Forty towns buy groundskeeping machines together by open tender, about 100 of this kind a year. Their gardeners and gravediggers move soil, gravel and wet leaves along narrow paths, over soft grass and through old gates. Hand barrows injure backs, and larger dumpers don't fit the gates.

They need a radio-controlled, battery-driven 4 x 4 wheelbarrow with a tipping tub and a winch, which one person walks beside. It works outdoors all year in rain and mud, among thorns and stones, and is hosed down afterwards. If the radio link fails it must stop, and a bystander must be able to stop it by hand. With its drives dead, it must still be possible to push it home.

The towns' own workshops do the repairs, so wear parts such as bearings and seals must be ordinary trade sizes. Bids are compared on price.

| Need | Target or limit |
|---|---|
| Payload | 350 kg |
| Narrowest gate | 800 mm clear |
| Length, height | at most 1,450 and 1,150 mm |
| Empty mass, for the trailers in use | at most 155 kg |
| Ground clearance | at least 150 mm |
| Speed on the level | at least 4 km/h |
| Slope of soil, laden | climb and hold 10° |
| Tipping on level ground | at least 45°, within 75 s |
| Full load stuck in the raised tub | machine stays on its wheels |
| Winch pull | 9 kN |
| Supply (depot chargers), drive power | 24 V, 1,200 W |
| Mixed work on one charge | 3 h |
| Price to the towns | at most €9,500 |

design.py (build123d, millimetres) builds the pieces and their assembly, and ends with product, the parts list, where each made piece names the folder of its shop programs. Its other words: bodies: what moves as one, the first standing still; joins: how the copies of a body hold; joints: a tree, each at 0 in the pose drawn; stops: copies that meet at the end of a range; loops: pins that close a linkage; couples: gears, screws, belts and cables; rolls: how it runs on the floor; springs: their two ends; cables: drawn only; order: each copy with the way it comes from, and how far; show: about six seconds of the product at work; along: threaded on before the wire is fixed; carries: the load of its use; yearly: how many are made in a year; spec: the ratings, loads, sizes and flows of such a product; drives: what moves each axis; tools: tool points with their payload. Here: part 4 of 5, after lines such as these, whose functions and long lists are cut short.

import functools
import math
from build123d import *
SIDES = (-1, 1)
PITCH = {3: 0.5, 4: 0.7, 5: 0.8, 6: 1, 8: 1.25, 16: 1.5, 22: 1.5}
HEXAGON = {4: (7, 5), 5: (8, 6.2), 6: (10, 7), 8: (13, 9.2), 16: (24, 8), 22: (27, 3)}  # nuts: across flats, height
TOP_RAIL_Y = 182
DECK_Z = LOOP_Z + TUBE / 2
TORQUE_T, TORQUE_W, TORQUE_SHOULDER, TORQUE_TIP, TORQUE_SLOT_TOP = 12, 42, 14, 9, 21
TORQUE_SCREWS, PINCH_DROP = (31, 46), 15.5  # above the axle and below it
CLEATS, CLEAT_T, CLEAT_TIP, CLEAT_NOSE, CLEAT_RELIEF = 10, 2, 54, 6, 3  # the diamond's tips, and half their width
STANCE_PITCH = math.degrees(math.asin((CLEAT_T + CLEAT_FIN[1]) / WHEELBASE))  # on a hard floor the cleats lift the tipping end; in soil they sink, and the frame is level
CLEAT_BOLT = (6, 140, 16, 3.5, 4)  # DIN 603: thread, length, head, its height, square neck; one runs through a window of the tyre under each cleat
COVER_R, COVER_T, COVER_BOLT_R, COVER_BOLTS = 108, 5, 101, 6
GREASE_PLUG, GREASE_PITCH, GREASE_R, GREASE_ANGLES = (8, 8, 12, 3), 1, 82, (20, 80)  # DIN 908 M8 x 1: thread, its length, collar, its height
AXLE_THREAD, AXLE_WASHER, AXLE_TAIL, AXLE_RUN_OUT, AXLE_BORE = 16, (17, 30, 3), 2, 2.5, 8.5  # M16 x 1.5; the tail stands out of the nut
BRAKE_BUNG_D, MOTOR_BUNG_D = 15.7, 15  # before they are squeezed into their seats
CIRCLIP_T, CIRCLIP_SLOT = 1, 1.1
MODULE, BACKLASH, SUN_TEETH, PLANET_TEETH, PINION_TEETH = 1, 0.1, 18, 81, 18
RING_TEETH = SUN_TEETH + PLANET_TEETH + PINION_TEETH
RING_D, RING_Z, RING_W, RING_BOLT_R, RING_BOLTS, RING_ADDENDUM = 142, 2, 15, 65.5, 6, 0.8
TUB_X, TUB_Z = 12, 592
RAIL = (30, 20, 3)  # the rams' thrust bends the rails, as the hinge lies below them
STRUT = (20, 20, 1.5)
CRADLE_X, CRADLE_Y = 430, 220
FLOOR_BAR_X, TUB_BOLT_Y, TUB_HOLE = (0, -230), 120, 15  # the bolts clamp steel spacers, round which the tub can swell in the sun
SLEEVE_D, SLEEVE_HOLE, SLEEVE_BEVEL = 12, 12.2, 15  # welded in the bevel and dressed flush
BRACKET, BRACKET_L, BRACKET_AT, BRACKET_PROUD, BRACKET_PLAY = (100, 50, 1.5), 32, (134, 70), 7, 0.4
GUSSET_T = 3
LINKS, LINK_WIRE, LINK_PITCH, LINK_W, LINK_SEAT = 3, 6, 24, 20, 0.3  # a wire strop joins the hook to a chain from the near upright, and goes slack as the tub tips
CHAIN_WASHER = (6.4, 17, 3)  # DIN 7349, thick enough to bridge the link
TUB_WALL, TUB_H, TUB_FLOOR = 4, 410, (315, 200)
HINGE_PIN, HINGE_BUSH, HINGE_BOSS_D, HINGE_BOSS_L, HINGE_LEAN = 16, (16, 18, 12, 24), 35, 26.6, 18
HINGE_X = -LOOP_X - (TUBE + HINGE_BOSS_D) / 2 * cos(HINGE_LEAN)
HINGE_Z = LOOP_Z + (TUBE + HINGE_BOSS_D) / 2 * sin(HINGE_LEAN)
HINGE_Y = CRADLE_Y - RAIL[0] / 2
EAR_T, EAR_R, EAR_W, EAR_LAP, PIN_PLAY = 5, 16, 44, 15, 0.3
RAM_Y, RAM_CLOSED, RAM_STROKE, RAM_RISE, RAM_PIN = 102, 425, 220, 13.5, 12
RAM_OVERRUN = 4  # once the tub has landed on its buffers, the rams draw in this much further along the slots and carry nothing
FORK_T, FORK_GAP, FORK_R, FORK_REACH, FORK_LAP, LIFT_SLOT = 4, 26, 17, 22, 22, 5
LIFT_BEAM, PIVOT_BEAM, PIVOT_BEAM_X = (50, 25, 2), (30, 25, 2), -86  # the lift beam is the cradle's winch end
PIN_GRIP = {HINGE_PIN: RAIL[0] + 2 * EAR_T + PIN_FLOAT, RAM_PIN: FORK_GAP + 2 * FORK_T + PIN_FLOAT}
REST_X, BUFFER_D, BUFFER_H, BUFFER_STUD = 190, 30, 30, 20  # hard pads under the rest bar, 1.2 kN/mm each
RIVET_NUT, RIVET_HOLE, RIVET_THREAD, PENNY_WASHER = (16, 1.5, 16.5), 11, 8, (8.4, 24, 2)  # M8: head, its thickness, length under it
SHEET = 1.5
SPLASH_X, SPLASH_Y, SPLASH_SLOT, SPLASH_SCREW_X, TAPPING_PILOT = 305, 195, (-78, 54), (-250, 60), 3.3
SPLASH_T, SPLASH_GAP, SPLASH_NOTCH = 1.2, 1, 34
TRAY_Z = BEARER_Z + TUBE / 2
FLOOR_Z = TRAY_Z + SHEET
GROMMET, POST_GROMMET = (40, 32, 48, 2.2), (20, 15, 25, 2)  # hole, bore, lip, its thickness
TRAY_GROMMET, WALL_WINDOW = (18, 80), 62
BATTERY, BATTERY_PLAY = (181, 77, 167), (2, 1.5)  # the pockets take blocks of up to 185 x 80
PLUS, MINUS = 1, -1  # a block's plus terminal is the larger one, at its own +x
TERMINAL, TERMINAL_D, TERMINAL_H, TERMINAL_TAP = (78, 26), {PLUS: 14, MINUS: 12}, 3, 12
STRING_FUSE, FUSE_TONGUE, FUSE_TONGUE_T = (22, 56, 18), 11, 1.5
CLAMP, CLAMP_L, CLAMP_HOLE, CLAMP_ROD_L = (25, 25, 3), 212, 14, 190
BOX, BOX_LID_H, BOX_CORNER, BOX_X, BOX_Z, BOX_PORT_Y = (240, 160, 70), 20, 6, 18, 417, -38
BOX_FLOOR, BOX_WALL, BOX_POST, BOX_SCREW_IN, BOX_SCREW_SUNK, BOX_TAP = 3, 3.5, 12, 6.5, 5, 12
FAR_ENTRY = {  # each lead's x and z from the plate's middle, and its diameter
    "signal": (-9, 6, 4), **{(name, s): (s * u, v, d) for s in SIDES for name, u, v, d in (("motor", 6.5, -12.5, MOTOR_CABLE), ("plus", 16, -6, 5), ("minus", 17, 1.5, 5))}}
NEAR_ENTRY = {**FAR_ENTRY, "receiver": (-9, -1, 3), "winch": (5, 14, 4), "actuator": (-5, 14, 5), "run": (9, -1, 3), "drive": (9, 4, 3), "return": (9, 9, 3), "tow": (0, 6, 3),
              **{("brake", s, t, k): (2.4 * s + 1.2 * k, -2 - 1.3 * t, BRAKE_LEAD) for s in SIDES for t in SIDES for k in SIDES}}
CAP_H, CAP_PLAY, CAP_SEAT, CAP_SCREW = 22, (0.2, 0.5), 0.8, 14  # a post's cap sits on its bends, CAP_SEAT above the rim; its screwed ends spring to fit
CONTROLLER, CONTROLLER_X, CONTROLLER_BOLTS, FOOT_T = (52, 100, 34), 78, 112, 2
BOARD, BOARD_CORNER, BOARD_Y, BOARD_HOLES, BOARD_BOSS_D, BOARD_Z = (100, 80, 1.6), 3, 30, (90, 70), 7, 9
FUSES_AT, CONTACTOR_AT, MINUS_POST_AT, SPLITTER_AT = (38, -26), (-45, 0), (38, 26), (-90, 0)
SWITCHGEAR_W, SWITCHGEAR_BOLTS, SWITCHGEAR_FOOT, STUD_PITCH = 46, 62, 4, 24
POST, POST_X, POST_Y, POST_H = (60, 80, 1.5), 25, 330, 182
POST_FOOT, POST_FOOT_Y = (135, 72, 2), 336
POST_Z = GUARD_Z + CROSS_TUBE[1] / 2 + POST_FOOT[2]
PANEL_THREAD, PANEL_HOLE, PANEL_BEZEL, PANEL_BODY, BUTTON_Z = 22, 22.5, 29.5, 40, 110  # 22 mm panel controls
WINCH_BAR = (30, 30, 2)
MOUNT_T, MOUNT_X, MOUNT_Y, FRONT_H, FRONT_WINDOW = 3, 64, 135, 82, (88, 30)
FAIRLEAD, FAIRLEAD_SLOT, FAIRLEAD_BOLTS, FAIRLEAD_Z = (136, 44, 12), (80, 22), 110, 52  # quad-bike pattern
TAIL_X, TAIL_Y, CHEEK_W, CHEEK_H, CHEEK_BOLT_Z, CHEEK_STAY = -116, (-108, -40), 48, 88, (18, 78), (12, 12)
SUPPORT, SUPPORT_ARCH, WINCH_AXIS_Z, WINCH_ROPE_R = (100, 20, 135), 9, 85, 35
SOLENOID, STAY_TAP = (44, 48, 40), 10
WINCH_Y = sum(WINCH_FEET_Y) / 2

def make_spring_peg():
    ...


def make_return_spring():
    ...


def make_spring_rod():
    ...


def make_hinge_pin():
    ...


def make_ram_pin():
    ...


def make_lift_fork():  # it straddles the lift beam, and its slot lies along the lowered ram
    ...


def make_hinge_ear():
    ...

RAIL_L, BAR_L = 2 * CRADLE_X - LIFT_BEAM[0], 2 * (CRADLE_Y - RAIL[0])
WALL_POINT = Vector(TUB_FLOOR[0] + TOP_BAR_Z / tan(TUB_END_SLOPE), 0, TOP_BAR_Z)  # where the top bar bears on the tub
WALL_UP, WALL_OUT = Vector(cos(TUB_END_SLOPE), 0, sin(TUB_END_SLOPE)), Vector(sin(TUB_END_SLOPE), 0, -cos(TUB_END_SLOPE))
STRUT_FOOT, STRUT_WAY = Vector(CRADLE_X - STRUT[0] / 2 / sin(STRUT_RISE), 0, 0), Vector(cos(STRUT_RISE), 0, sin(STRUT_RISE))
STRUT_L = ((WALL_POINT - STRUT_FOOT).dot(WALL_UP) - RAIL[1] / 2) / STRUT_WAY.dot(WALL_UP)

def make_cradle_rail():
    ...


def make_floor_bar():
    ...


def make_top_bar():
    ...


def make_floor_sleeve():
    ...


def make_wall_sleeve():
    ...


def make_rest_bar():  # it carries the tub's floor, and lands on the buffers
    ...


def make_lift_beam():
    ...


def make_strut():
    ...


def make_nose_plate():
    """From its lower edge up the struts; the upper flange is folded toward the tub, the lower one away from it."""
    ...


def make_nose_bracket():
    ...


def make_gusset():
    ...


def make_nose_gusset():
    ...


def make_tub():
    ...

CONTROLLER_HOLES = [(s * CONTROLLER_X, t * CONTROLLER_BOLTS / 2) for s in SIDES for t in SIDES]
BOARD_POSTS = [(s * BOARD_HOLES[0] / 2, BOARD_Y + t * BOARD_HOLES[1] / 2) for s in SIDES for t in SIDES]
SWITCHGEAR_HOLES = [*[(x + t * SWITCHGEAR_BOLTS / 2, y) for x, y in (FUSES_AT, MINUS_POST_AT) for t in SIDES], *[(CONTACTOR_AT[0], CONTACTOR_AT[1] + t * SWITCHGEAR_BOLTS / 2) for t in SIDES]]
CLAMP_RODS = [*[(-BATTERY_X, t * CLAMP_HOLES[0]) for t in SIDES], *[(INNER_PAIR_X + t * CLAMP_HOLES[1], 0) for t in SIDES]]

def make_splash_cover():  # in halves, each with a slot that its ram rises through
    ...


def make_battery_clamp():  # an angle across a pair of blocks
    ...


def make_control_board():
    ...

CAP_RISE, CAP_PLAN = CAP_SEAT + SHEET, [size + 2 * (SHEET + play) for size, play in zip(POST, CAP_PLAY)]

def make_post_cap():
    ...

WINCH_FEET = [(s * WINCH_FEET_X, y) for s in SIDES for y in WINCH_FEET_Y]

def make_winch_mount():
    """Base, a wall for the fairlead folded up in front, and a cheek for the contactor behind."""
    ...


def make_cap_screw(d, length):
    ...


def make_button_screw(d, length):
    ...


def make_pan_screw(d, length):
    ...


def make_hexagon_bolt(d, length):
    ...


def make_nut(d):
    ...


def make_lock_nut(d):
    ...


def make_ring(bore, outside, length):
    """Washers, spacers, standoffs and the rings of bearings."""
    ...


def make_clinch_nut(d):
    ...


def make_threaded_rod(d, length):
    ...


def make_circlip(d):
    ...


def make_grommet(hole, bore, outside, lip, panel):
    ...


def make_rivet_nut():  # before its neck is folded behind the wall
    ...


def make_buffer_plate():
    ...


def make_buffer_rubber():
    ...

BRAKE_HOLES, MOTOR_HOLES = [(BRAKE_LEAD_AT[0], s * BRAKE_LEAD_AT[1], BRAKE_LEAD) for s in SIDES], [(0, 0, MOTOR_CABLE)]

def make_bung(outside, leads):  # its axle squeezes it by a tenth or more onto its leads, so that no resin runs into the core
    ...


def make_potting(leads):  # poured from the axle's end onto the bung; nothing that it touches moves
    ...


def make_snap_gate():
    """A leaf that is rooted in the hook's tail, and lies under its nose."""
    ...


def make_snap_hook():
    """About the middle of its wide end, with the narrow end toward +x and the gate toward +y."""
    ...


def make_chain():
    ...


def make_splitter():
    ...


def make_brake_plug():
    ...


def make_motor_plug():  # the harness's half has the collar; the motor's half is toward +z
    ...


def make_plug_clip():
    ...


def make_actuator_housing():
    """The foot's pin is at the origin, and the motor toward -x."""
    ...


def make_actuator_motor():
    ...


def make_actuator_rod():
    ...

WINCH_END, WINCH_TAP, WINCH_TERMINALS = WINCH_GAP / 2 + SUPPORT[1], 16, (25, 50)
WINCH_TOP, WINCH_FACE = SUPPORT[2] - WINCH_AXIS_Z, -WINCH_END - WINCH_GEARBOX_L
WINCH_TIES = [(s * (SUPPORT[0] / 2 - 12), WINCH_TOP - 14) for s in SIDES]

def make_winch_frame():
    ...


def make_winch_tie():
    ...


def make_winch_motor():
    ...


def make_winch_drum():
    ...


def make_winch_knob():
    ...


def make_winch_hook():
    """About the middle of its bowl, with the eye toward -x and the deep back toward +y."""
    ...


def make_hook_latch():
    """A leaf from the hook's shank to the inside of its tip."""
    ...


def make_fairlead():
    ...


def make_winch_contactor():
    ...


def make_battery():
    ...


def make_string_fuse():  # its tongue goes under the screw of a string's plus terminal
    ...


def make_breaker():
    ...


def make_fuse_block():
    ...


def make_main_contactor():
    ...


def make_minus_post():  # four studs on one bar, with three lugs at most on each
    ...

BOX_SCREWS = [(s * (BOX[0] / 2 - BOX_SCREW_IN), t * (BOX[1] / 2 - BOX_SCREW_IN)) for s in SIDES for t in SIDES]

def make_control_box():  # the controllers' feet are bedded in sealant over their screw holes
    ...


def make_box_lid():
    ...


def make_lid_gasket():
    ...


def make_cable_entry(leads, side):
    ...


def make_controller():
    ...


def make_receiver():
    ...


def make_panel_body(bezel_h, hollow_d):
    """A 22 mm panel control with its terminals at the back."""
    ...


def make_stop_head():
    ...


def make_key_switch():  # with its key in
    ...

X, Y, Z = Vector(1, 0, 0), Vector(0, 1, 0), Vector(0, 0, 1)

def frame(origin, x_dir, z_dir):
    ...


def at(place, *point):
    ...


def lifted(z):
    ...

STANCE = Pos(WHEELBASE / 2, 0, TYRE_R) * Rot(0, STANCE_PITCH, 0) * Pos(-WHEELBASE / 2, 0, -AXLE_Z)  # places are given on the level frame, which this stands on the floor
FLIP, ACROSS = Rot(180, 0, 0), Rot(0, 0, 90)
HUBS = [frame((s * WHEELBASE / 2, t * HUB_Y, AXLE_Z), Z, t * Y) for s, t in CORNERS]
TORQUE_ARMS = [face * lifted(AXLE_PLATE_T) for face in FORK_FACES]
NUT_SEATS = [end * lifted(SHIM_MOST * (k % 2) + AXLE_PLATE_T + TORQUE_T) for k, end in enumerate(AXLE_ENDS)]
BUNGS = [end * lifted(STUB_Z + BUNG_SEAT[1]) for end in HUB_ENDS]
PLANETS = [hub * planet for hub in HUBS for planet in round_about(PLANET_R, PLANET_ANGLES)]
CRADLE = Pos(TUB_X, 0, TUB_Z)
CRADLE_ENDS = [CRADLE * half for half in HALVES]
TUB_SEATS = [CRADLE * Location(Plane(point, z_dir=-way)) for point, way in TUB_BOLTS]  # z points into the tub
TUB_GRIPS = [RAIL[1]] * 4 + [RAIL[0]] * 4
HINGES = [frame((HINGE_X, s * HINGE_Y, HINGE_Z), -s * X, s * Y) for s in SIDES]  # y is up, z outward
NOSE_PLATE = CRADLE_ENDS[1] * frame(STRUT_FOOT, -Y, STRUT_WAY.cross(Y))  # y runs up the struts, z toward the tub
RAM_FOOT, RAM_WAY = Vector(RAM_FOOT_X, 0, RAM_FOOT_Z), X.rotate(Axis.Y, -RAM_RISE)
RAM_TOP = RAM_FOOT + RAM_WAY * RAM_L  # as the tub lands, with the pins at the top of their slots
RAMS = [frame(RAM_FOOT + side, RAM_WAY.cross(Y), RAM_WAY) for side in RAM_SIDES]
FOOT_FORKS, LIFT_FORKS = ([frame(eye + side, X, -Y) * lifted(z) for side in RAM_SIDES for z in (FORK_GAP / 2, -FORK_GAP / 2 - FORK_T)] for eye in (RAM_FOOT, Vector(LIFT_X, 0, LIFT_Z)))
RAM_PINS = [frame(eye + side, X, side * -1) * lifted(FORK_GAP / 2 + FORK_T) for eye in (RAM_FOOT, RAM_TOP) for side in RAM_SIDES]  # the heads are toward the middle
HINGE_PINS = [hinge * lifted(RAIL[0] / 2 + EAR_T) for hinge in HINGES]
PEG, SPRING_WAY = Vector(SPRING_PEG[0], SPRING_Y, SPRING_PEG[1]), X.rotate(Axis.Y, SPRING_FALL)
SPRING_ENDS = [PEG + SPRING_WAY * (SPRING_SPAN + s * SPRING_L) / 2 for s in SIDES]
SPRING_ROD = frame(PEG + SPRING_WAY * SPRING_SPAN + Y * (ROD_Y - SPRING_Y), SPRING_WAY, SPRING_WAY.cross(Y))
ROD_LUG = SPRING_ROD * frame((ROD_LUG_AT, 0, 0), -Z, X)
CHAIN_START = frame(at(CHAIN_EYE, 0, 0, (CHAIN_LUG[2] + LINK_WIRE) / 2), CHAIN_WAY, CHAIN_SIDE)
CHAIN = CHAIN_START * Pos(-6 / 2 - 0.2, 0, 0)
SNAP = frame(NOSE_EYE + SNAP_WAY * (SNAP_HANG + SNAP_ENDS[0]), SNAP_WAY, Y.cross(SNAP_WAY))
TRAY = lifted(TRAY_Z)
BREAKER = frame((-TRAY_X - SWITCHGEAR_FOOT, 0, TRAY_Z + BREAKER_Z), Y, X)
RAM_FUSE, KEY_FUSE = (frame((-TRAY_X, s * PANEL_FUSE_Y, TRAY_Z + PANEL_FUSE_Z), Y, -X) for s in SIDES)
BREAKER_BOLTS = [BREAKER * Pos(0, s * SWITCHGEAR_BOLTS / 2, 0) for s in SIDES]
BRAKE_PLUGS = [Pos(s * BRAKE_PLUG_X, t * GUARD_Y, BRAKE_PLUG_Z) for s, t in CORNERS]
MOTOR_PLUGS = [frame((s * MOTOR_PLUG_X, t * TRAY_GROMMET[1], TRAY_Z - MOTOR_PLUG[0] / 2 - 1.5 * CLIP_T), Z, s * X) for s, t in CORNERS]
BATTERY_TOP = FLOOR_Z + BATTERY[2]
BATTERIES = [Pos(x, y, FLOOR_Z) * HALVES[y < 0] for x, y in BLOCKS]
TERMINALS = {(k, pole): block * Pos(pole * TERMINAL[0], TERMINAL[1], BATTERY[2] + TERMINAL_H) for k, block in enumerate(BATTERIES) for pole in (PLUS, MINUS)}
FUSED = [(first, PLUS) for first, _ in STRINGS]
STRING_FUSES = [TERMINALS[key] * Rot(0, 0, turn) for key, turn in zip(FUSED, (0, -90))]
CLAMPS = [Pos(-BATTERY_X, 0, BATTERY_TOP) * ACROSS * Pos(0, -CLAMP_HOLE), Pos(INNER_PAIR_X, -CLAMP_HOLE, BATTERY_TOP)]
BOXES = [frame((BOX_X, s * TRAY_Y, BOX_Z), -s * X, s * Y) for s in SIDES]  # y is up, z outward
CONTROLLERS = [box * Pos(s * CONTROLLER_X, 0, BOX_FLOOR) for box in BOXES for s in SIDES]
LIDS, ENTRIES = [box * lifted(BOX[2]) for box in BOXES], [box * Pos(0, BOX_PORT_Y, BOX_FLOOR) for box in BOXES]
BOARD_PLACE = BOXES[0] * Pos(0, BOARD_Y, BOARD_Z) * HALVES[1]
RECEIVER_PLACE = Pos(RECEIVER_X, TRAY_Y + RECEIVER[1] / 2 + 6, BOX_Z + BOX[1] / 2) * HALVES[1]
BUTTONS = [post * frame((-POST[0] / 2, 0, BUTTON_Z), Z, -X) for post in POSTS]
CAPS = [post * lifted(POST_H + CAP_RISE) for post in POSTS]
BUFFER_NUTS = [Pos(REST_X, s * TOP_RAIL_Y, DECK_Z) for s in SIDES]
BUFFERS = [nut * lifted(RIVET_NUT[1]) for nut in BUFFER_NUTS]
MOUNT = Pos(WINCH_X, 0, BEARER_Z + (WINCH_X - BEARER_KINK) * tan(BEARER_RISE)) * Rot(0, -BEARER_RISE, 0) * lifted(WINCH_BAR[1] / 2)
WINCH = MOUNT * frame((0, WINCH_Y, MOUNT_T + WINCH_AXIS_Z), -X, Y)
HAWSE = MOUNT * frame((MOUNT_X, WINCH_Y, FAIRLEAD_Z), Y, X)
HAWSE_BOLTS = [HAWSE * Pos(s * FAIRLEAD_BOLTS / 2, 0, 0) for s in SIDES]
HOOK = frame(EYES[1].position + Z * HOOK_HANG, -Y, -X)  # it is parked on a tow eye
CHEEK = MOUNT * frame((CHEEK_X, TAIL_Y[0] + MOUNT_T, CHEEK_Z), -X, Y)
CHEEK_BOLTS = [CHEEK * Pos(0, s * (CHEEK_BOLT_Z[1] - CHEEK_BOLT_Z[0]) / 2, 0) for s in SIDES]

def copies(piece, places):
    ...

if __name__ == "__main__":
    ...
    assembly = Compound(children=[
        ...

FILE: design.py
        *copies(make_button_screw(6, 20), [arm * Pos(0, y, TORQUE_T) for arm in TORQUE_ARMS for y in TORQUE_SCREWS]),  # Torque screw
        *copies(make_ring(*AXLE_WASHER), NUT_SEATS),  # Axle washer
        *copies(make_nut(AXLE_THREAD), [seat * lifted(AXLE_WASHER[2]) for seat in NUT_SEATS]),  # Axle nut
        *copies(make_bung(BRAKE_BUNG_D, BRAKE_HOLES), BUNGS[0::2]),  # Brake lead bung
        *copies(make_bung(MOTOR_BUNG_D, MOTOR_HOLES), BUNGS[1::2]),  # Motor cable bung
        *copies(make_potting(BRAKE_HOLES), BUNGS[0::2]),  # Brake lead potting
        *copies(make_potting(MOTOR_HOLES), BUNGS[1::2]),  # Motor cable potting
        *copies(make_brake_plug(), BRAKE_PLUGS),  # Brake plug
        *copies(make_motor_plug(), MOTOR_PLUGS),  # Motor plug
        *copies(make_plug_clip(), MOTOR_PLUGS),  # Plug clip

        *copies(make_cradle_rail(), [CRADLE * Pos(CRADLE_X - LIFT_BEAM[0] - RAIL_L / 2, s * HINGE_Y, -RAIL[1] / 2) for s in SIDES]),  # Cradle rail
        *copies(make_floor_bar(), [CRADLE * Pos(x, 0, -RAIL[1] / 2) * ACROSS for x in FLOOR_BAR_X]),  # Floor bar
        *copies(make_rest_bar(), [Pos(REST_X, 0, TUB_Z - RAIL[1] / 2) * ACROSS]),  # Rest bar
        *copies(make_lift_beam(), [CRADLE * Pos(CRADLE_X - LIFT_BEAM[0] / 2, 0, -LIFT_BEAM[1] / 2) * ACROSS]),  # Lift beam
        *copies(make_lift_fork(), LIFT_FORKS),  # Lift fork
        *copies(make_strut(), [end * frame(STRUT_FOOT + STRUT_WAY * STRUT_L / 2 + Y * s * (CRADLE_Y - STRUT[0] / 2), STRUT_WAY, Y) for end in CRADLE_ENDS for s in SIDES]),  # Strut
        *copies(make_nose_plate(), [NOSE_PLATE]),  # Nose plate
        *copies(make_nose_bracket(), [NOSE_PLATE * frame((s * BRACKET_AT[0], BRACKET_AT[1], BRACKET_PROUD - BRACKET_L / 2), Z, Y) for s in SIDES]),  # Nose bracket
        *copies(make_spring_peg(), [frame((PEG.X, -CRADLE_Y, PEG.Z), X, -Y)]),  # Spring peg
        *copies(make_top_bar(), [end * frame(WALL_POINT + WALL_OUT * RAIL[0] / 2, Y, WALL_UP) for end in CRADLE_ENDS]),  # Top bar
        *copies(make_gusset(), [CRADLE_ENDS[0] * frame((0, y, 0), X, -Y) for y in (-CRADLE_Y, CRADLE_Y + GUSSET_T)]),  # Gusset
        *copies(make_nose_gusset(), [CRADLE_ENDS[1] * frame((0, y, 0), X, -Y) for y in (-CRADLE_Y, CRADLE_Y + GUSSET_T)]),  # Nose gusset
        *copies(make_hinge_ear(), [hinge * lifted(z) for hinge in HINGES for z in (RAIL[0] / 2, -RAIL[0] / 2 - EAR_T)]),  # Hinge ear
        *copies(make_floor_sleeve(), TUB_SEATS[:4]),  # Floor sleeve
        *copies(make_wall_sleeve(), TUB_SEATS[4:] + [MOUNT * Pos(x, y) for x, y in WINCH_FEET]),  # Wall sleeve
        *copies(make_tub(), [CRADLE]),  # Tub
        *copies(make_ring(PENNY_WASHER[0], SLEEVE_D, TUB_WALL), TUB_SEATS),  # Tub spacer
        *copies(make_ring(*PENNY_WASHER), [seat * lifted(TUB_WALL) for seat in TUB_SEATS]),  # Tub washer
        *copies(make_button_screw(8, 40), [seat * lifted(TUB_WALL + PENNY_WASHER[2]) for seat in TUB_SEATS[:4]]),  # Floor bolt
        *copies(make_button_screw(8, 50), [seat * lifted(TUB_WALL + PENNY_WASHER[2]) for seat in TUB_SEATS[4:]]),  # Wall bolt
        *copies(make_lock_nut(8), [seat * lifted(-grip) * FLIP for seat, grip in zip(TUB_SEATS, TUB_GRIPS)]),  # Tub nut
        *copies(make_hinge_pin(), [pin * FLIP for pin in HINGE_PINS]),  # Hinge pin
        *copies(make_circlip(HINGE_PIN), [pin * lifted(-PIN_GRIP[HINGE_PIN] - CIRCLIP_T) for pin in HINGE_PINS]),  # Hinge circlip
        *copies(make_ram_pin(), [pin * FLIP for pin in RAM_PINS]),  # Actuator pin
        *copies(make_circlip(RAM_PIN), [pin * lifted(-PIN_GRIP[RAM_PIN] - CIRCLIP_T) for pin in RAM_PINS]),  # Actuator circlip
        *copies(make_actuator_housing(), RAMS),  # Actuator housing
        *copies(make_actuator_motor(), RAMS),  # Actuator motor
        *copies(make_actuator_rod(), [ram * lifted(RAM_OVERRUN) for ram in RAMS]),  # Actuator rod
        *copies(make_spring_rod(), [SPRING_ROD]),  # Spring rod
        *copies(make_lock_nut(8), [ROD_LUG * FLIP, ROD_LUG * lifted(FORK_T)]),  # Spring rod nut
        *copies(make_return_spring(), [frame(SPRING_ENDS[0], Y.cross(SPRING_WAY), SPRING_WAY)]),  # Return spring
        *copies(make_snap_hook(), [SNAP]),  # Snap hook
        *copies(make_snap_gate(), [SNAP]),  # Snap gate
        *copies(make_chain(), [CHAIN]),  # Chain
        *copies(make_ring(*CHAIN_WASHER), [CHAIN_START * lifted(LINK_WIRE / 2)]),  # Chain washer
        *copies(make_hexagon_bolt(6, 16), [CHAIN_START * lifted(LINK_WIRE / 2 + CHAIN_WASHER[2])]),  # Chain bolt
        *copies(make_splash_cover(), [lifted(DECK_Z + SPLASH_T) * FLIP, lifted(DECK_Z)]),  # Splash cover
        *copies(make_pan_screw(4.2, 9.5), [Pos(x, s * TOP_RAIL_Y, DECK_Z + SPLASH_T) for s in SIDES for x in SPLASH_SCREW_X]),  # Splash screw
        *copies(make_buffer_plate(), BUFFERS),  # Buffer stud
        *copies(make_buffer_rubber(), BUFFERS),  # Buffer
        *copies(make_rivet_nut(), BUFFER_NUTS),  # Buffer nut

        *copies(make_battery(), BATTERIES),  # Battery
        *copies(make_string_fuse(), STRING_FUSES),  # String fuse
        *copies(make_hexagon_bolt(5, 10), [place * lifted(FUSE_TONGUE_T * (key in FUSED)) for key, place in TERMINALS.items()]),  # Terminal screw
        *copies(make_battery_clamp(), CLAMPS),  # Battery clamp
        *copies(make_threaded_rod(6, CLAMP_ROD_L), [Pos(x, y, TRAY_Z - 7 + CLAMP_ROD_L) for x, y in CLAMP_RODS]),  # Clamp rod
        *copies(make_lock_nut(6), [Pos(x, y, BATTERY_TOP + CLAMP[2]) for x, y in CLAMP_RODS]),  # Clamp nut
        *copies(make_clinch_nut(6), [TRAY * Pos(x, y) * FLIP for x, y in CLAMP_RODS]),  # Rod clinch nut
        *copies(make_clinch_nut(4), [TRAY * Pos(x, y) * FLIP for x, y in SWITCHGEAR_HOLES] + [box * Pos(x, y, -SHEET) * FLIP for box in BOXES for x, y in CONTROLLER_HOLES]),  # Tray clinch nut
        *copies(make_clinch_nut(4), [bolt * lifted(SWITCHGEAR_FOOT + SHEET) for bolt in BREAKER_BOLTS]),  # Breaker clinch nut
        *copies(make_grommet(*GROMMET, SHEET), [Pos(TRAY_GROMMET[0], s * TRAY_GROMMET[1], FLOOR_Z) for s in SIDES]),  # Grommet
        *copies(make_grommet(*POST_GROMMET, POST_FOOT[2]), [Pos(POST_X, s * POST_FOOT_Y, POST_Z) for s in SIDES]),  # Post grommet
        *copies(make_breaker(), [BREAKER]),  # Breaker
        *copies(make_panel_body(12, 14), [KEY_FUSE]),  # Key fuse
        *copies(make_panel_body(12, 14), [RAM_FUSE]),  # Ram fuse
        *copies(make_fuse_block(), [Pos(*FUSES_AT, FLOOR_Z) * ACROSS]),  # Fuse block
        *copies(make_main_contactor(), [Pos(*CONTACTOR_AT, FLOOR_Z)]),  # Main contactor
        *copies(make_minus_post(), [Pos(*MINUS_POST_AT, FLOOR_Z) * ACROSS]),  # Minus post
        *copies(make_splitter(), [Pos(*SPLITTER_AT, FLOOR_Z)]),  # Ram splitter
        *copies(make_cap_screw(4, 8), [Pos(x, y, FLOOR_Z + SWITCHGEAR_FOOT) for x, y in SWITCHGEAR_HOLES] + [bolt * FLIP for bolt in BREAKER_BOLTS]),  # Switchgear screw
        *copies(make_control_box(), BOXES),  # Control box
        *copies(make_cable_entry(NEAR_ENTRY, -1), ENTRIES[:1]),  # Near cable entry
        *copies(make_cable_entry(FAR_ENTRY, 1), ENTRIES[1:]),  # Far cable entry
        *copies(make_controller(), CONTROLLERS),  # Motor controller
        *copies(make_cap_screw(4, 10), [box * Pos(x, y, BOX_FLOOR + FOOT_T) for box in BOXES for x, y in CONTROLLER_HOLES]),  # Controller screw
        *copies(make_control_board(), [BOARD_PLACE]),  # Control board
        *copies(make_pan_screw(3, 6), [BOXES[0] * Pos(x, y, BOARD_Z + BOARD[2]) for x, y in BOARD_POSTS]),  # Board screw
        *copies(make_box_lid(), LIDS),  # Box lid
        *copies(make_lid_gasket(), LIDS),  # Lid gasket
        *copies(make_cap_screw(4, 25), [lid * Pos(x, y, BOX_LID_H - BOX_SCREW_SUNK) for lid in LIDS for x, y in BOX_SCREWS]),  # Lid screw
        *copies(make_receiver(), [RECEIVER_PLACE]),  # Receiver
        *copies(make_post_cap(), [cap * FLIP for cap in CAPS]),  # Post cap
        *copies(make_pan_screw(4.2, 9.5), [cap * frame((s * CAP_PLAN[0] / 2, 0, -CAP_SCREW), Y, s * X) for cap in CAPS for s in SIDES]),  # Cap screw
        *copies(make_panel_body(11, 18.3), BUTTONS[:1]),  # Stop button
        *copies(make_stop_head(), BUTTONS[:1]),  # Stop button head
        *copies(make_key_switch(), BUTTONS[1:]),  # Key switch
        *copies(make_panel_body(6, 24), CAPS[:1]),  # Voltmeter
        *copies(make_panel_body(4, 19), CAPS[1:]),  # Charge socket
        *copies(make_nut(PANEL_THREAD), [button * lifted(-POST[2]) * FLIP for button in BUTTONS] + [place * lifted(-SHEET) * FLIP for place in (*CAPS, KEY_FUSE, RAM_FUSE)]),  # Panel nut

        *copies(make_winch_mount(), [MOUNT]),  # Winch mount
        *copies(make_winch_frame(), [WINCH]),  # Winch frame
        *copies(make_winch_tie(), [WINCH * Pos(x, y, WINCH_FACE) * FLIP for x, y in WINCH_TIES]),  # Winch tie rod
        *copies(make_winch_motor(), [WINCH]),  # Winch motor
        *copies(make_winch_drum(), [WINCH]),  # Winch drum
        *copies(make_winch_knob(), [WINCH]),  # Winch clutch knob
        *copies(make_winch_hook(), [HOOK]),  # Winch hook
        *copies(make_hook_latch(), [HOOK]),  # Hook latch
        *copies(make_hexagon_bolt(8, 45), [MOUNT * Pos(x, y, -WINCH_BAR[1]) * FLIP for x, y in WINCH_FEET]),  # Winch bolt
        *copies(make_fairlead(), [HAWSE]),  # Fairlead
        *copies(make_button_screw(8, 25), [bolt * lifted(FAIRLEAD[2]) for bolt in HAWSE_BOLTS]),  # Fairlead screw
        *copies(make_lock_nut(8), [bolt * lifted(-MOUNT_T) * FLIP for bolt in HAWSE_BOLTS]),  # Fairlead nut
        *copies(make_winch_contactor(), [CHEEK]),  # Winch contactor
        *copies(make_button_screw(5, 14), [bolt * lifted(-MOUNT_T) * FLIP for bolt in CHEEK_BOLTS]),  # Contactor screw
        *copies(make_lock_nut(5), [bolt * lifted(SWITCHGEAR_FOOT) for bolt in CHEEK_BOLTS]),  # Contactor nut
        *copies(make_hexagon_bolt(5, 10), [CHEEK * Pos(-CHEEK_STAY[0], CHEEK_STAY[1], -MOUNT_T) * FLIP]),  # Contactor bolt
    ])


# ---------------------------------------------------------------- what the pieces are


def xyz(point):
    return [round(value, 3) for value in Vector(point)]


def standing(point):
    return xyz(at(STANCE, *Vector(point)))


def pointing(way):
    return [round(value, 6) for value in Vector(way).rotate(Axis.Y, STANCE_PITCH)]


def names(piece, count, first=0):
    return [f"{piece}-{first + k + 1}" for k in range(count)]


def of(number, piece, count=1):
    """The copies of a piece in the hub, planet or box of that number."""
    return names(piece, count, number * count)


def made(material, finish, *pieces):
    return {piece: {"folder": piece.lower().replace(" ", "_"), "material": material, "finish": finish} for piece in pieces}


def unit(name, **parts):
    return {piece.replace("_", " "): {"bought": name, "material": material, "finish": finish, "grams": grams} for piece, (material, finish, grams) in parts.items()}


def thread(male, d, start, end, pitch=None):
    return {"male": male, "d": d, "pitch": pitch or PITCH[d], "from": xyz(start), "to": xyz(end)}


BLACK, STEEL, SOFT_STEEL, ALLOY = "black paint", "structural steel S355", "mild steel S235", "aluminium 6061-T6"
PIECES = {
    **made(STEEL, BLACK, "Cross tube", "Spacer", "Bearer", "Guard half", "Outer axle plate", "Keel plate", "Pivot beam", "Fork plate", "Lift fork", "Rod lug", "Chain lug",
           "Loop post", "Upright", "Loop half", "Top rail", "Hinge boss", "Spring peg", "Post foot", "Switch post", "Winch bar", "Tow eye", "Cradle rail",
           "Floor bar", "Rest bar", "Lift beam", "Strut", "Nose bracket", "Top bar", "Gusset", "Nose gusset", "Hinge ear", "Floor sleeve", "Wall sleeve", "Torque arm"),
    **made("aluminium 6063-T6", "aluminium", "Battery clamp"),
    **made("steel DC01", BLACK, "Battery tray", "Battery fence", "Post cap", "Nose plate"),
    **made(STEEL, "zinc steel", "Axle shim", "Spring rod"),
    **made(SOFT_STEEL, "#c8202a paint", "Winch mount"),
    **made("steel C45", "zinc steel", "Hinge pin", "Thrust washer"),
    **made("spring steel", "zinc steel", "Return spring"),
    **made("aluminium 5052-H32", BLACK, "Splash cover"),
    **made("aluminium 5052-H32", "#5a534c aluminium", "Cleat", "Cleat fin"),
    **made("HDPE", "#39424f plastic", "Tub"),
    **made("rubber NR", "black rubber", "Tyre"),
    **made("aluminium A356", BLACK, "Hub drum", "Hub cover"),
    **made(ALLOY, "aluminium", "Core cup", "Carrier plate", "Rotor hub"),
    **made("alloy steel 42CrMo4", "zinc steel", "Stub axle", "Inner stub axle", "Actuator pin"),
    **made("alloy steel 42CrMo4", "steel", "Sun shaft", "Planet pin", "Planet pinion", "Ring gear"),
    **made("free-cutting steel 11SMnPb30", "steel", "Core post"),
    **made("PA6-GF30", "white plastic", "Planet wheel"),
    **made("FR4", "green", "Control board"),
    **{piece: {"bought": name} for piece, name in {
        "Cover screw": "ISO4762 M5x12", "Core screw": "ISO4762 M5x25", "Brake screw": "ISO4762 M4x45", "Ring screw": "ISO10642 M4x25",
        "Stub screw": "ISO10642 M5x14", "Torque screw": "ISO7380 M6x20", "Axle nut": "ISO4035 M16x1.5", "Cover O-ring": "ORING 185x2",
        "Pinch screw": "ISO4762 M6x40", "Axle washer": "ISO7089 M16", "Terminal screw": "ISO4017 M5x10", "Contactor bolt": "ISO4017 M5x10",
        "Wheel bearing outer ring": "BEARING 6005", "Wheel bearing inner ring": "BEARING 6005",
        "Rotor bearing outer ring": "BEARING 6001", "Rotor bearing inner ring": "BEARING 6001",
        "Floor bolt": "ISO7380 M8x40", "Wall bolt": "ISO7380 M8x50", "Tub nut": "ISO7040 M8", "Fairlead screw": "ISO7380 M8x25", "Fairlead nut": "ISO7040 M8",
        "Splash screw": "TAPPING 4.2x9.5", "Cap screw": "TAPPING 4.2x9.5", "Clamp rod": f"ROD M6x{CLAMP_ROD_L}", "Clamp nut": "ISO7040 M6",
        "Rod clinch nut": "CLINCH M6", "Tray clinch nut": "CLINCH M4", "Breaker clinch nut": "CLINCH M4", "Switchgear screw": "ISO4762 M4x8",
        "Controller screw": "ISO4762 M4x10", "Board screw": "ISO7045 M3x6", "Lid screw": "ISO4762 M4x25",
        "Winch bolt": "ISO4017 M8x45", "Contactor screw": "ISO7380 M5x14", "Contactor nut": "ISO7040 M5",
        "Cleat nut": "ISO7040 M6", "Spring rod nut": "ISO7040 M8", "Chain bolt": "ISO4017 M6x16"}.items()},
    **unit(f"carriage bolt M6 x {CLEAT_BOLT[1]}, DIN 603, class 4.6, zinc plated", Cleat_bolt=("mild steel", "zinc steel", 30)),
    **unit(f"link chain DIN5685-A {LINK_WIRE} x {LINK_PITCH}, {LINKS} links, 225 kg, zinc-plated", Chain=("mild steel", "zinc steel", 50.6)),
    **unit("heavy washer DIN7349 M6, 17 x 3, zinc steel", Chain_washer=("mild steel", "zinc steel", 4.6)),
    **unit("blind rivet nut M8, flat head, sheet 0.5-3, steel", Buffer_nut=("zinc steel", "zinc steel", 6.7)),
    **unit("flanged composite bush 16 x 18 x 12, flange 24", Hinge_bush=("mild steel strip with sintered bronze and PTFE lining", "tin-plated steel", 6.3)),
    **unit("flanged composite bush 8 x 10 x 9.5, flange 15", Planet_bush=("mild steel strip with sintered bronze and PTFE lining", "tin-plated steel", 2.8)),
    **unit("cable tie 3.6 x 140, nylon, 180 N", Cable_tie=("pa66", "black plastic", 0.7)),
    **unit("rotary shaft seal 25 x 40 x 7, type AS, nbr", Axle_seal=("rubber", "black rubber", 11.8)),
    **unit("parallel key DIN6885 A 3 x 3 x 16, steel C45", Rotor_key=("steel C45", "steel", 1.1)),
    **unit("parallel key DIN6885 A 3 x 3 x 10, steel C45", Brake_key=("steel C45", "steel", 0.7)),
    **unit("shaft circlip DIN 471 10 x 1, groove 9.6 x 1.1", Rotor_circlip=("spring steel", "blackened steel", 0.4)),
    **unit("shaft circlip DIN 471 12 x 1, groove 11.5 x 1.1", Actuator_circlip=("spring steel", "blackened steel", 0.5)),
    **unit("shaft circlip DIN 471 16 x 1, groove 15.2 x 1.1", Hinge_circlip=("spring steel", "blackened steel", 0.8)),
    **unit("large or penny washer ISO7093 M8, 24 x 2, zinc steel", Tub_washer=("mild steel", "zinc steel", 6.2)),
    **unit("screw plug DIN908 M8x1, brass, hexagon socket 4, with thread sealant", Grease_plug=("brass", "brass", 5.6)),
    **unit("fluted filler cap M8x1, head 36, with its seal", Filler_cap=("pa6", "red plastic", 12)),
    **unit("plain spacer for M8, 12 x 8.4 x 4, zinc steel", Tub_spacer=("mild steel", "zinc steel", 1.8)),
    **unit("thin panel nut M22x1.5, hexagon 27, 3 thick, brass", Panel_nut=("brass", "nickel", 6)),
    **unit("rubber grommet for a 40 mm hole, 40 x 32, 1.5 mm panel", Grommet=("rubber", "black rubber", 6.7)),
    **unit("rubber grommet for a 20 mm hole, 20 x 15, 2 mm panel", Post_grommet=("rubber", "black rubber", 1.9)),
    **unit("rubber sealing insert for a 14 mm bore, 8 long, two leads of 1.6", Brake_lead_bung=("rubber, nbr", "black rubber", 1.8)),
    **unit("rubber sealing insert for a 14 mm bore, 8 long, one cable of 8", Motor_cable_bung=("rubber, nbr", "black rubber", 1.2)),
    **unit("polyurethane potting compound", Brake_lead_potting=("rubber, polyurethane", "black rubber", 1.4), Motor_cable_potting=("rubber, polyurethane", "black rubber", 0.2)),
    **unit("sealed inline plug and socket, 2 poles, 5 A, keyed", Brake_plug=("pa66", "grey plastic", 3)),
    **unit("sealed inline motor plug and socket, 3 poles of 40 A, 80 A peak, and 7 of 1 A, keyed, through-nut type", Motor_plug=("pvc and brass", "black plastic", 22)),
    **unit("self-adhesive cable clip for 18 mm, nylon", Plug_clip=("pa66", "black plastic", 2.5)),
    **unit("polyurethane stop buffer 30 x 30, 90 Shore A, one M8 stud 20 mm", Buffer_stud=("zinc steel", "zinc steel", 18.4), Buffer=("rubber, polyurethane, 90 shore a", "black rubber", 23.5)),
    **unit("frameless brushless motor 85 x 30, bore 51, 3.1 N m, 24 V 300 W winding, Hall sensors, thermistor", Motor_stator=("laminated silicon steel", "steel", 435),
           Motor_windings=("copper, potted", "copper", 150), Motor_rotor=("steel ring with neodymium magnets", "nickel", 240), Hall_board=("glass-epoxy board", "green", 6)),
    **unit("spring-applied holding brake, 4 N m standing, 24 V 15 W, bore 10, 76 x 37, flange", Brake_body=(SOFT_STEEL, "zinc steel", 638),
           Brake_armature=(SOFT_STEEL, "grey steel", 126), Brake_disc=("steel hub, aluminium disc with linings", "black linings", 53)),
    **unit(f"electric linear actuator 24 V 4 A, 8000 N, 3.5 mm/s, stroke {RAM_STROKE}, {RAM_CLOSED} pin to pin, hand crank, end-stop signal", Actuator_housing=("aluminium and zinc", BLACK, 1150),
           Actuator_motor=("steel", BLACK, 525), Actuator_rod=("stainless steel", "chrome", 740)),
    **unit("sealed distribution block, 4 poles of 16 A, one lead in and two out", Ram_splitter=("pa66 and brass", "black plastic", 20)),
    **unit("winch with planetary gear motor 24 V 700 W, 153 : 1, 9 kN, load brake, 12 m rope", Winch_frame=("aluminium and steel", "#c8202a paint", 1800), Winch_tie_rod=("steel", "zinc steel", 66),
           Winch_motor=("steel", "#c8202a paint", 1700), Winch_drum=("aluminium, with steel rope", "zinc steel", 1200), Winch_clutch_knob=("pa6", "black plastic", 30)),
    **unit("forged eye hook with latch, grade 80, 11 kN", Winch_hook=("forged alloy steel", "zinc steel", 150), Hook_latch=("spring steel", "zinc steel", 1)),
    **unit("snap hook 80 x 8 with a leaf-spring gate, zinc steel, 230 kg", Snap_hook=("mild steel", "zinc steel", 58), Snap_gate=("spring steel", "zinc steel", 1.2)),
    **unit("hawse fairlead for a 5 mm steel rope, bolts 110 apart", Fairlead=("cast steel", "blackened steel", 310)),
    **unit("sealed reversing contactor 24 V, 100 A, IP66", Winch_contactor=("pa6 and copper", "#c8202a plastic", 320)),
    **unit("sealed lead-acid battery 12 V 22 Ah, 181 x 77 x 167, M5 terminals", Battery=("lead in ABS", "black plastic", 6000)),
    **unit("battery terminal fuse holder M5, with an 80 A 32 V bolt-down fuse", String_fuse=("pa66 and copper", "red plastic", 35)),
    **unit("panel-mount thermal circuit breaker and isolator 100 A, 48 V DC, sealed, with a 10 A auxiliary contact", Breaker=("phenolic and copper", "black plastic", 150)),
    **unit("sealed panel fuse holder 22 mm, with a 10 A fuse 10 x 38", Key_fuse=("phenolic and brass", "black plastic", 28)),
    **unit("sealed panel fuse holder 22 mm, with a slow 10 A fuse 10 x 38", Ram_fuse=("phenolic and brass", "black plastic", 28)),
    **unit("sealed fuse block 32 V 100 A, IP66, one feed, four 30 A mini blade fuses under gasketed caps", Fuse_block=("pa6 and copper", "black plastic", 90)),
    **unit("sealed DC contactor 150 A, coil 24 V 3 W", Main_contactor=("pa6 and copper", "black plastic", 260)),
    **unit("sealed bus bar, moulded into its base, four studs M6 x 20, 150 A", Minus_post=("pa6 and brass", "black plastic", 110)),
    **unit("enclosure base 240 x 160 x 70, polycarbonate, IP66, with brass inserts", Control_box=("polycarbonate", "#9aa0a8 plastic", 410)),
    **unit("enclosure lid 240 x 160 x 20, polycarbonate, IP66, with its gasket", Box_lid=("polycarbonate", "#9aa0a8 plastic", 220), Lid_gasket=("rubber, epdm", "black rubber", 6)),
    **unit("membrane cable entry grommet for an M50 hole, IP66, 23 leads", Near_cable_entry=("rubber, epdm", "grey rubber", 19)),
    **unit("membrane cable entry grommet for an M50 hole, IP66, 7 leads", Far_cable_entry=("rubber, epdm", "grey rubber", 20)),
    **unit("brushless motor controller 24 V 25 A, 65 A phase limit, Hall and thermistor inputs, reverse, potted", Motor_controller=("aluminium case", "aluminium", 270)),
    **unit("radio receiver 2.4 GHz, 6 channels, 5 V, with failsafe, sealed", Receiver=("ABS", "black plastic", 18)),
    **unit("emergency stop button 22 mm, 40 mm head, twist release, 1 NC 10 A, rear terminals", Stop_button=("pa6", "black plastic", 25), Stop_button_head=("pa6", "red plastic", 14)),
    **unit("panel key switch 22 mm, 3 positions, maintained, key out at the middle only, 3 NO 10 A, rear terminals", Key_switch=("pa6 and zinc alloy", "black plastic", 58)),
    **unit("panel voltmeter 22 mm, 6 to 100 V DC", Voltmeter=("pa6", "#b05050 plastic", 18)),
    **unit("charge socket 22 mm, 3 poles, 24 V 10 A, with cap", Charge_socket=("pa6", "black plastic", 22)),
}
for piece in ("Cable tie", "Rotor circlip", "Actuator circlip", "Hinge circlip", "Hook latch", "Snap gate"):
    PIECES[piece]["flexible"] = True
PIECES["Cover screw"]["finish"] = "zinc steel"

for piece, threads in {
    "Buffer nut": [thread(False, 8, (0, 0, RIVET_THREAD - RIVET_NUT[2]), (0, 0, -RIVET_NUT[2]))],
    "Cleat bolt": [thread(True, CLEAT_BOLT[0], (0, 0, 24 - CLEAT_BOLT[1]), (0, 0, -CLEAT_BOLT[1]))],
    "Buffer stud": [thread(True, 8, (0, 0, 0), (0, 0, -BUFFER_STUD))],
    **{plug: [thread(True, GREASE_PLUG[0], (0, 0, 0), (0, 0, -GREASE_PLUG[1]), GREASE_PITCH)] for plug in ("Grease plug", "Filler cap")},
    "Battery": [thread(False, 5, *[(pole * TERMINAL[0], TERMINAL[1], BATTERY[2] + TERMINAL_H - z) for z in (0, TERMINAL_TAP)]) for pole in (PLUS, MINUS)],
    "Control box": [*[thread(False, 4, (x, y, BOX[2]), (x, y, BOX[2] - BOX_TAP)) for x, y in BOX_SCREWS], *[thread(False, 3, (x, y, BOARD_Z), (x, y, BOX_FLOOR)) for x, y in BOARD_POSTS]],
    "Winch contactor": [thread(False, 5, *[(-CHEEK_STAY[0], CHEEK_STAY[1], z) for z in (0, STAY_TAP)])],
    "Panel nut": [thread(False, PANEL_THREAD, (0, 0, 0), (0, 0, HEXAGON[PANEL_THREAD][1]))],
    "Winch frame": [thread(False, 8, (-x, -WINCH_AXIS_Z, y - WINCH_Y), (-x, WINCH_TAP - WINCH_AXIS_Z, y - WINCH_Y)) for x, y in WINCH_FEET],
    **{control: [thread(True, PANEL_THREAD, (0, 0, -12), (0, 0, -0.5))] for control in ("Stop button", "Key switch", "Voltmeter", "Charge socket", "Key fuse", "Ram fuse")},
}.items():
    PIECES[piece]["threads"] = threads

# ---------------------------------------------------------------- what moves and what holds
# Screws in tapped metal, the clamp rods and the axle nuts go in with threadlocker, which is no piece here

WHEELS = ["near tipping wheel", "near winch wheel", "far tipping wheel", "far winch wheel"]
ROTORS = [wheel.replace("wheel", "rotor") for wheel in WHEELS]
PLANET_NAMES = [wheel.replace("wheel", f"planet {k + 1}") for wheel in WHEELS for k in range(3)]
CRADLE_WELDED = [*names("Cradle rail", 2), *names("Floor bar", 2), "Rest bar-1", "Lift beam-1", *names("Strut", 4), "Nose plate-1", *names("Nose bracket", 2),
                 *names("Top bar", 2), *names("Gusset", 2), *names("Nose gusset", 2), *names("Hinge ear", 4), *names("Floor sleeve", 4), *names("Wall sleeve", 4),
                 *names("Lift fork", 4), "Spring peg-1"]
CLEATED = {h: [name for piece in ("Cleat", "Cleat fin", "Cleat bolt", "Cleat nut") for name in of(h // 2, piece, CLEATS)] for h in (0, 2)}
RAM_NAMES = ["near", "far"]
BODIES = {
    "chassis": ["Cross tube-1"],
    **{wheel: [*of(h, "Tyre"), *of(h, "Hub drum"), *of(h, "Hub cover", 2), *of(h, "Cover O-ring", 2), *of(h, "Cover screw", 2 * COVER_BOLTS), *of(h, "Axle seal", 2),
               *of(h, "Wheel bearing outer ring", 2), *of(h, "Ring gear"), *of(h, "Ring screw", RING_BOLTS), *of(h, "Grease plug", 3), *of(h, "Filler cap"),
               *CLEATED.get(h, [])] for h, wheel in enumerate(WHEELS)},
    **{planet: [*of(p, "Planet pinion"), *of(p, "Planet wheel"), *of(p, "Planet bush", 2)] for p, planet in enumerate(PLANET_NAMES)},
    **{rotor: [*of(h, "Sun shaft"), *of(h, "Rotor bearing inner ring", 2), *of(h, "Rotor key"), *of(h, "Brake key"), *of(h, "Rotor hub"), *of(h, "Rotor circlip"),
               *of(h, "Motor rotor"), *of(h, "Brake disc")] for h, rotor in enumerate(ROTORS)},
    "cradle": [*CRADLE_WELDED, "Tub-1", *names("Tub spacer", 8), *names("Tub washer", 8), *names("Floor bolt", 4), *names("Wall bolt", 4), *names("Tub nut", 8),
               *names("Hinge pin", 2), *names("Hinge circlip", 2), *of(1, "Actuator pin", 2), *of(1, "Actuator circlip", 2), "Snap hook-1", "Snap gate-1"],
    **{f"{side} actuator": of(r, "Actuator housing") + of(r, "Actuator motor") for r, side in enumerate(RAM_NAMES)},
    **{f"{side} rod": of(r, "Actuator rod") for r, side in enumerate(RAM_NAMES)},
    "winch drum": ["Winch drum-1"],
}


def joined(how, first, second, pairs):
    return [[f"{first}-{a}", f"{second}-{b}", how] for a, b in pairs]


def each(count, share=1):
    """Pairs every copy with the copy that it belongs to, share of them to one."""
    return [(k + 1, k // share + 1) for k in range(count)]


BOTH = [(1, 1), (1, 2), (2, 1), (2, 2)]
ALTERNATE = [(k + 1, k % 2 + 1) for k in range(4)]
SLEEVED = [(1, 2), (2, 2), (3, 1), (4, 1)]
WELDS = [  # MIG fillets
    ("Spacer", "Cross tube", ALTERNATE), ("Spacer", "Bearer", each(4, 2)), ("Guard half", "Guard half", [(1, 2)]), ("Bearer", "Guard half", each(2)),
    ("Cross tube", "Guard half", BOTH), ("Outer axle plate", "Guard half", each(4, 2)), ("Keel plate", "Bearer", each(4, 2)),
    ("Top rail", "Pivot beam", each(2, 2)), ("Fork plate", "Pivot beam", each(4, 4)), ("Fork plate", "Battery tray", each(4, 4)), ("Battery fence", "Battery tray", each(4, 4)),
    ("Loop post", "Cross tube", ALTERNATE), ("Loop post", "Loop half", each(4, 2)),
    ("Upright", "Bearer", each(4, 2)), ("Upright", "Loop half", each(4, 2)), ("Loop half", "Loop half", [(1, 2)]), ("Top rail", "Loop half", each(2)),
    ("Hinge boss", "Loop half", each(2)), ("Rod lug", "Top rail", each(1)), ("Chain lug", "Upright", each(1)), ("Bearer", "Battery tray", each(2, 2)), ("Post foot", "Cross tube", BOTH),
    ("Switch post", "Post foot", each(2)), ("Winch bar", "Bearer", BOTH), ("Tow eye", "Guard half", each(4, 2)), ("Wall sleeve", "Winch bar", [(5, 1), (6, 1), (7, 2), (8, 2)]),
    *[("Cradle rail", bar, each(2, 2)) for bar in ("Rest bar", "Lift beam")], ("Floor bar", "Cradle rail", BOTH), ("Lift fork", "Lift beam", each(4, 4)),
    ("Strut", "Lift beam", each(2, 2)), ("Strut", "Cradle rail", [(3, 2), (4, 1)]), ("Strut", "Nose plate", [(3, 1), (4, 1)]), ("Nose bracket", "Nose plate", each(2, 2)), ("Strut", "Top bar", each(4, 2)),
    ("Gusset", "Strut", each(2)), ("Gusset", "Cradle rail", each(2)), ("Gusset", "Lift beam", each(2, 2)), ("Nose gusset", "Strut", [(1, 3), (2, 4)]), ("Nose gusset", "Cradle rail", [(1, 2), (2, 1)]),
    ("Hinge ear", "Cradle rail", each(4, 2)), ("Spring peg", "Cradle rail", each(1)), ("Floor sleeve", "Floor bar", SLEEVED), ("Wall sleeve", "Top bar", SLEEVED),
    ("Cleat fin", "Cleat", each(2 * CLEATS))]
PRESSED = [
    ("Hinge bush", "Hinge boss", each(4, 2)), ("Axle seal", "Hub cover", each(8)), ("Wheel bearing outer ring", "Hub cover", each(8)),
    ("Rotor bearing inner ring", "Sun shaft", each(8, 2)), ("Planet bush", "Planet pinion", each(24, 2)), ("Planet pin", "Carrier plate", [(p, 2 * h) for p, h in each(12, 3)]),
    ("Rod clinch nut", "Battery tray", each(4, 4)), ("Tray clinch nut", "Battery tray", each(14, 14)), ("Breaker clinch nut", "Battery tray", each(2, 2)),
    ("Near cable entry", "Control box", [(1, 1)]), ("Far cable entry", "Control box", [(1, 2)]),
    ("Brake lead bung", "Stub axle", each(4)), ("Motor cable bung", "Inner stub axle", each(4))]
BONDED = [
    ("Tyre", "Hub drum", each(4)), ("Motor stator", "Core cup", [(h, 2 * h) for h in range(1, 5)]), ("Motor rotor", "Rotor hub", each(4)),
    ("Brake lead potting", "Stub axle", each(4)), ("Motor cable potting", "Inner stub axle", each(4)),
    ("Receiver", "Control box", [(1, 2)]), ("Plug clip", "Battery tray", each(4, 4)), ("Ram splitter", "Battery tray", each(1))]  # these three sit on foam tape
JOINS = [join for how, rows in (
    ("weld", WELDS), ("press", PRESSED), ("glue", BONDED), ("overmould", [("Planet wheel", "Planet pinion", each(12))]), ("crimp", [("Buffer nut", "Top rail", each(2))]),
    ("clamp", [("Plug clip", "Motor plug", each(4))]), ("tie", [("Cable tie", "Guard half", [*each(8, 4), (9, 1)]), ("Cable tie", "Loop half", [(k, 1) for k in (10, 11, 12)])]),
    ("linked", [("Winch hook", "Tow eye", [(1, 2)]), ("Snap hook", "Nose gusset", [(1, 2)])]))
    for row in rows for join in joined(how, *row)]


def hinge(name, place, on="chassis", axis=Y, **more):
    return {"name": name, "type": "hinge", "on": on, "moves": more.pop("moves", name), "at": standing(place), "axis": xyz(axis), **more}


HINGE = Vector(HINGE_X, 0, HINGE_Z)


def opening(corner, first, second, across):
    """How far the angle at a corner of the tipping triangle opens when the side across from it has that length."""
    a, b = first - corner, second - corner
    return math.degrees(math.acos((a.length ** 2 + b.length ** 2 - across ** 2) / (2 * a.length * b.length))) - a.get_angle(b)


TIP, RAM_LIFT = opening(HINGE, RAM_FOOT, RAM_TOP, RAM_CLOSED + RAM_STROKE), RAM_STROKE - RAM_OVERRUN
RAM_SWING = RAM_WAY.get_angle(HINGE + (RAM_TOP - HINGE).rotate(Axis.Y, -TIP) - RAM_FOOT)
JOINTS = [
    *[hinge(name, place.position) for name, place in zip(WHEELS + ROTORS + PLANET_NAMES, HUBS + HUBS + PLANETS)],
    hinge("tip", HINGE, axis=-Y, moves="cradle", range=[0, round(TIP, 3)]),
    *[hinge(f"{side} ram swing", ram.position, axis=-Y, moves=f"{side} actuator", range=[0, round(RAM_SWING, 3)]) for side, ram in zip(RAM_NAMES, RAMS)],
    *[{"name": f"{side} ram stroke", "type": "slide", "on": f"{side} actuator", "moves": f"{side} rod", "at": standing(ram.position), "axis": pointing(RAM_WAY), "range": [0, RAM_LIFT]}
      for side, ram in zip(RAM_NAMES, RAMS)],
    hinge("winch", WINCH.position, moves="winch drum"),
]
COUPLES = [  # all three planets mesh with the sun
    *[{"follows": planet, "drive": WHEELS[p // 3], "ratio": RING_TEETH / PINION_TEETH, "between": of(p, "Planet pinion") + of(p // 3, "Ring gear")} for p, planet in enumerate(PLANET_NAMES)],
    *[{"follows": rotor, "drive": PLANET_NAMES[3 * h], "ratio": -PLANET_TEETH / SUN_TEETH, "between": of(h, "Sun shaft") + of(3 * h, "Planet wheel")} for h, rotor in enumerate(ROTORS)],
]
# At a wheel: 2.6 N m rated in the closed hub (25 A) and 6.7 N m at the controller's limit (65 A), times 29.25, less a tenth; 300 W holds the rated torque to 3.0 km/h.
# Laden, a turn on the spot on paving asks 153 N m, and a 10 degree slope of soil 66.5. The controllers cut the current back when a winding's thermistor runs hot.
# The motors slow the machine; the brakes, the holding version of a 2 N m size, then hold 2.5 kN, three times the laden pull of a 10 degree slope.
DRIVES = [
    *[{"joint": wheel, "by": of(h, "Motor stator") + of(h, "Motor rotor"), "rated": 68, "peak": 175, "speed": 360, "brake": True} for h, wheel in enumerate(WHEELS)],
    *[{"joint": f"{side} ram stroke", "by": of(r, "Actuator housing") + of(r, "Actuator rod"), "rated": 8000, "peak": 8000, "speed": 3.5, "brake": True}
      for r, side in enumerate(RAM_NAMES)],  # their screws lock themselves
    {"joint": "winch", "by": ["Winch motor-1", "Winch drum-1"], "rated": 80, "peak": 160, "speed": 100, "brake": True},
]

# ---------------------------------------------------------------- order of assembly


def put(pieces, way=None, travel=60):
    step = {"put": [pieces] if isinstance(pieces, str) else pieces}
    if isinstance(way, list):
        return {**step, "path": [pointing(move) for move in way]}
    return step if way is None else {**step, "from": pointing(way), "travel": travel}


def aside(name, steps, way=None, travel=60):
    """Built on the bench, then put in as one."""
    return [{"group": name, "steps": steps}, put("@" + name, way, travel)]


def way_of(place, *direction):
    return at(place, *(direction or (0, 0, 1))) - place.position


def one_by_one(piece, places, travel=60, first=0):
    """Each copy comes in along its own z."""
    return [put(name, way_of(place), travel) for name, place in zip(names(piece, len(places), first), places)]
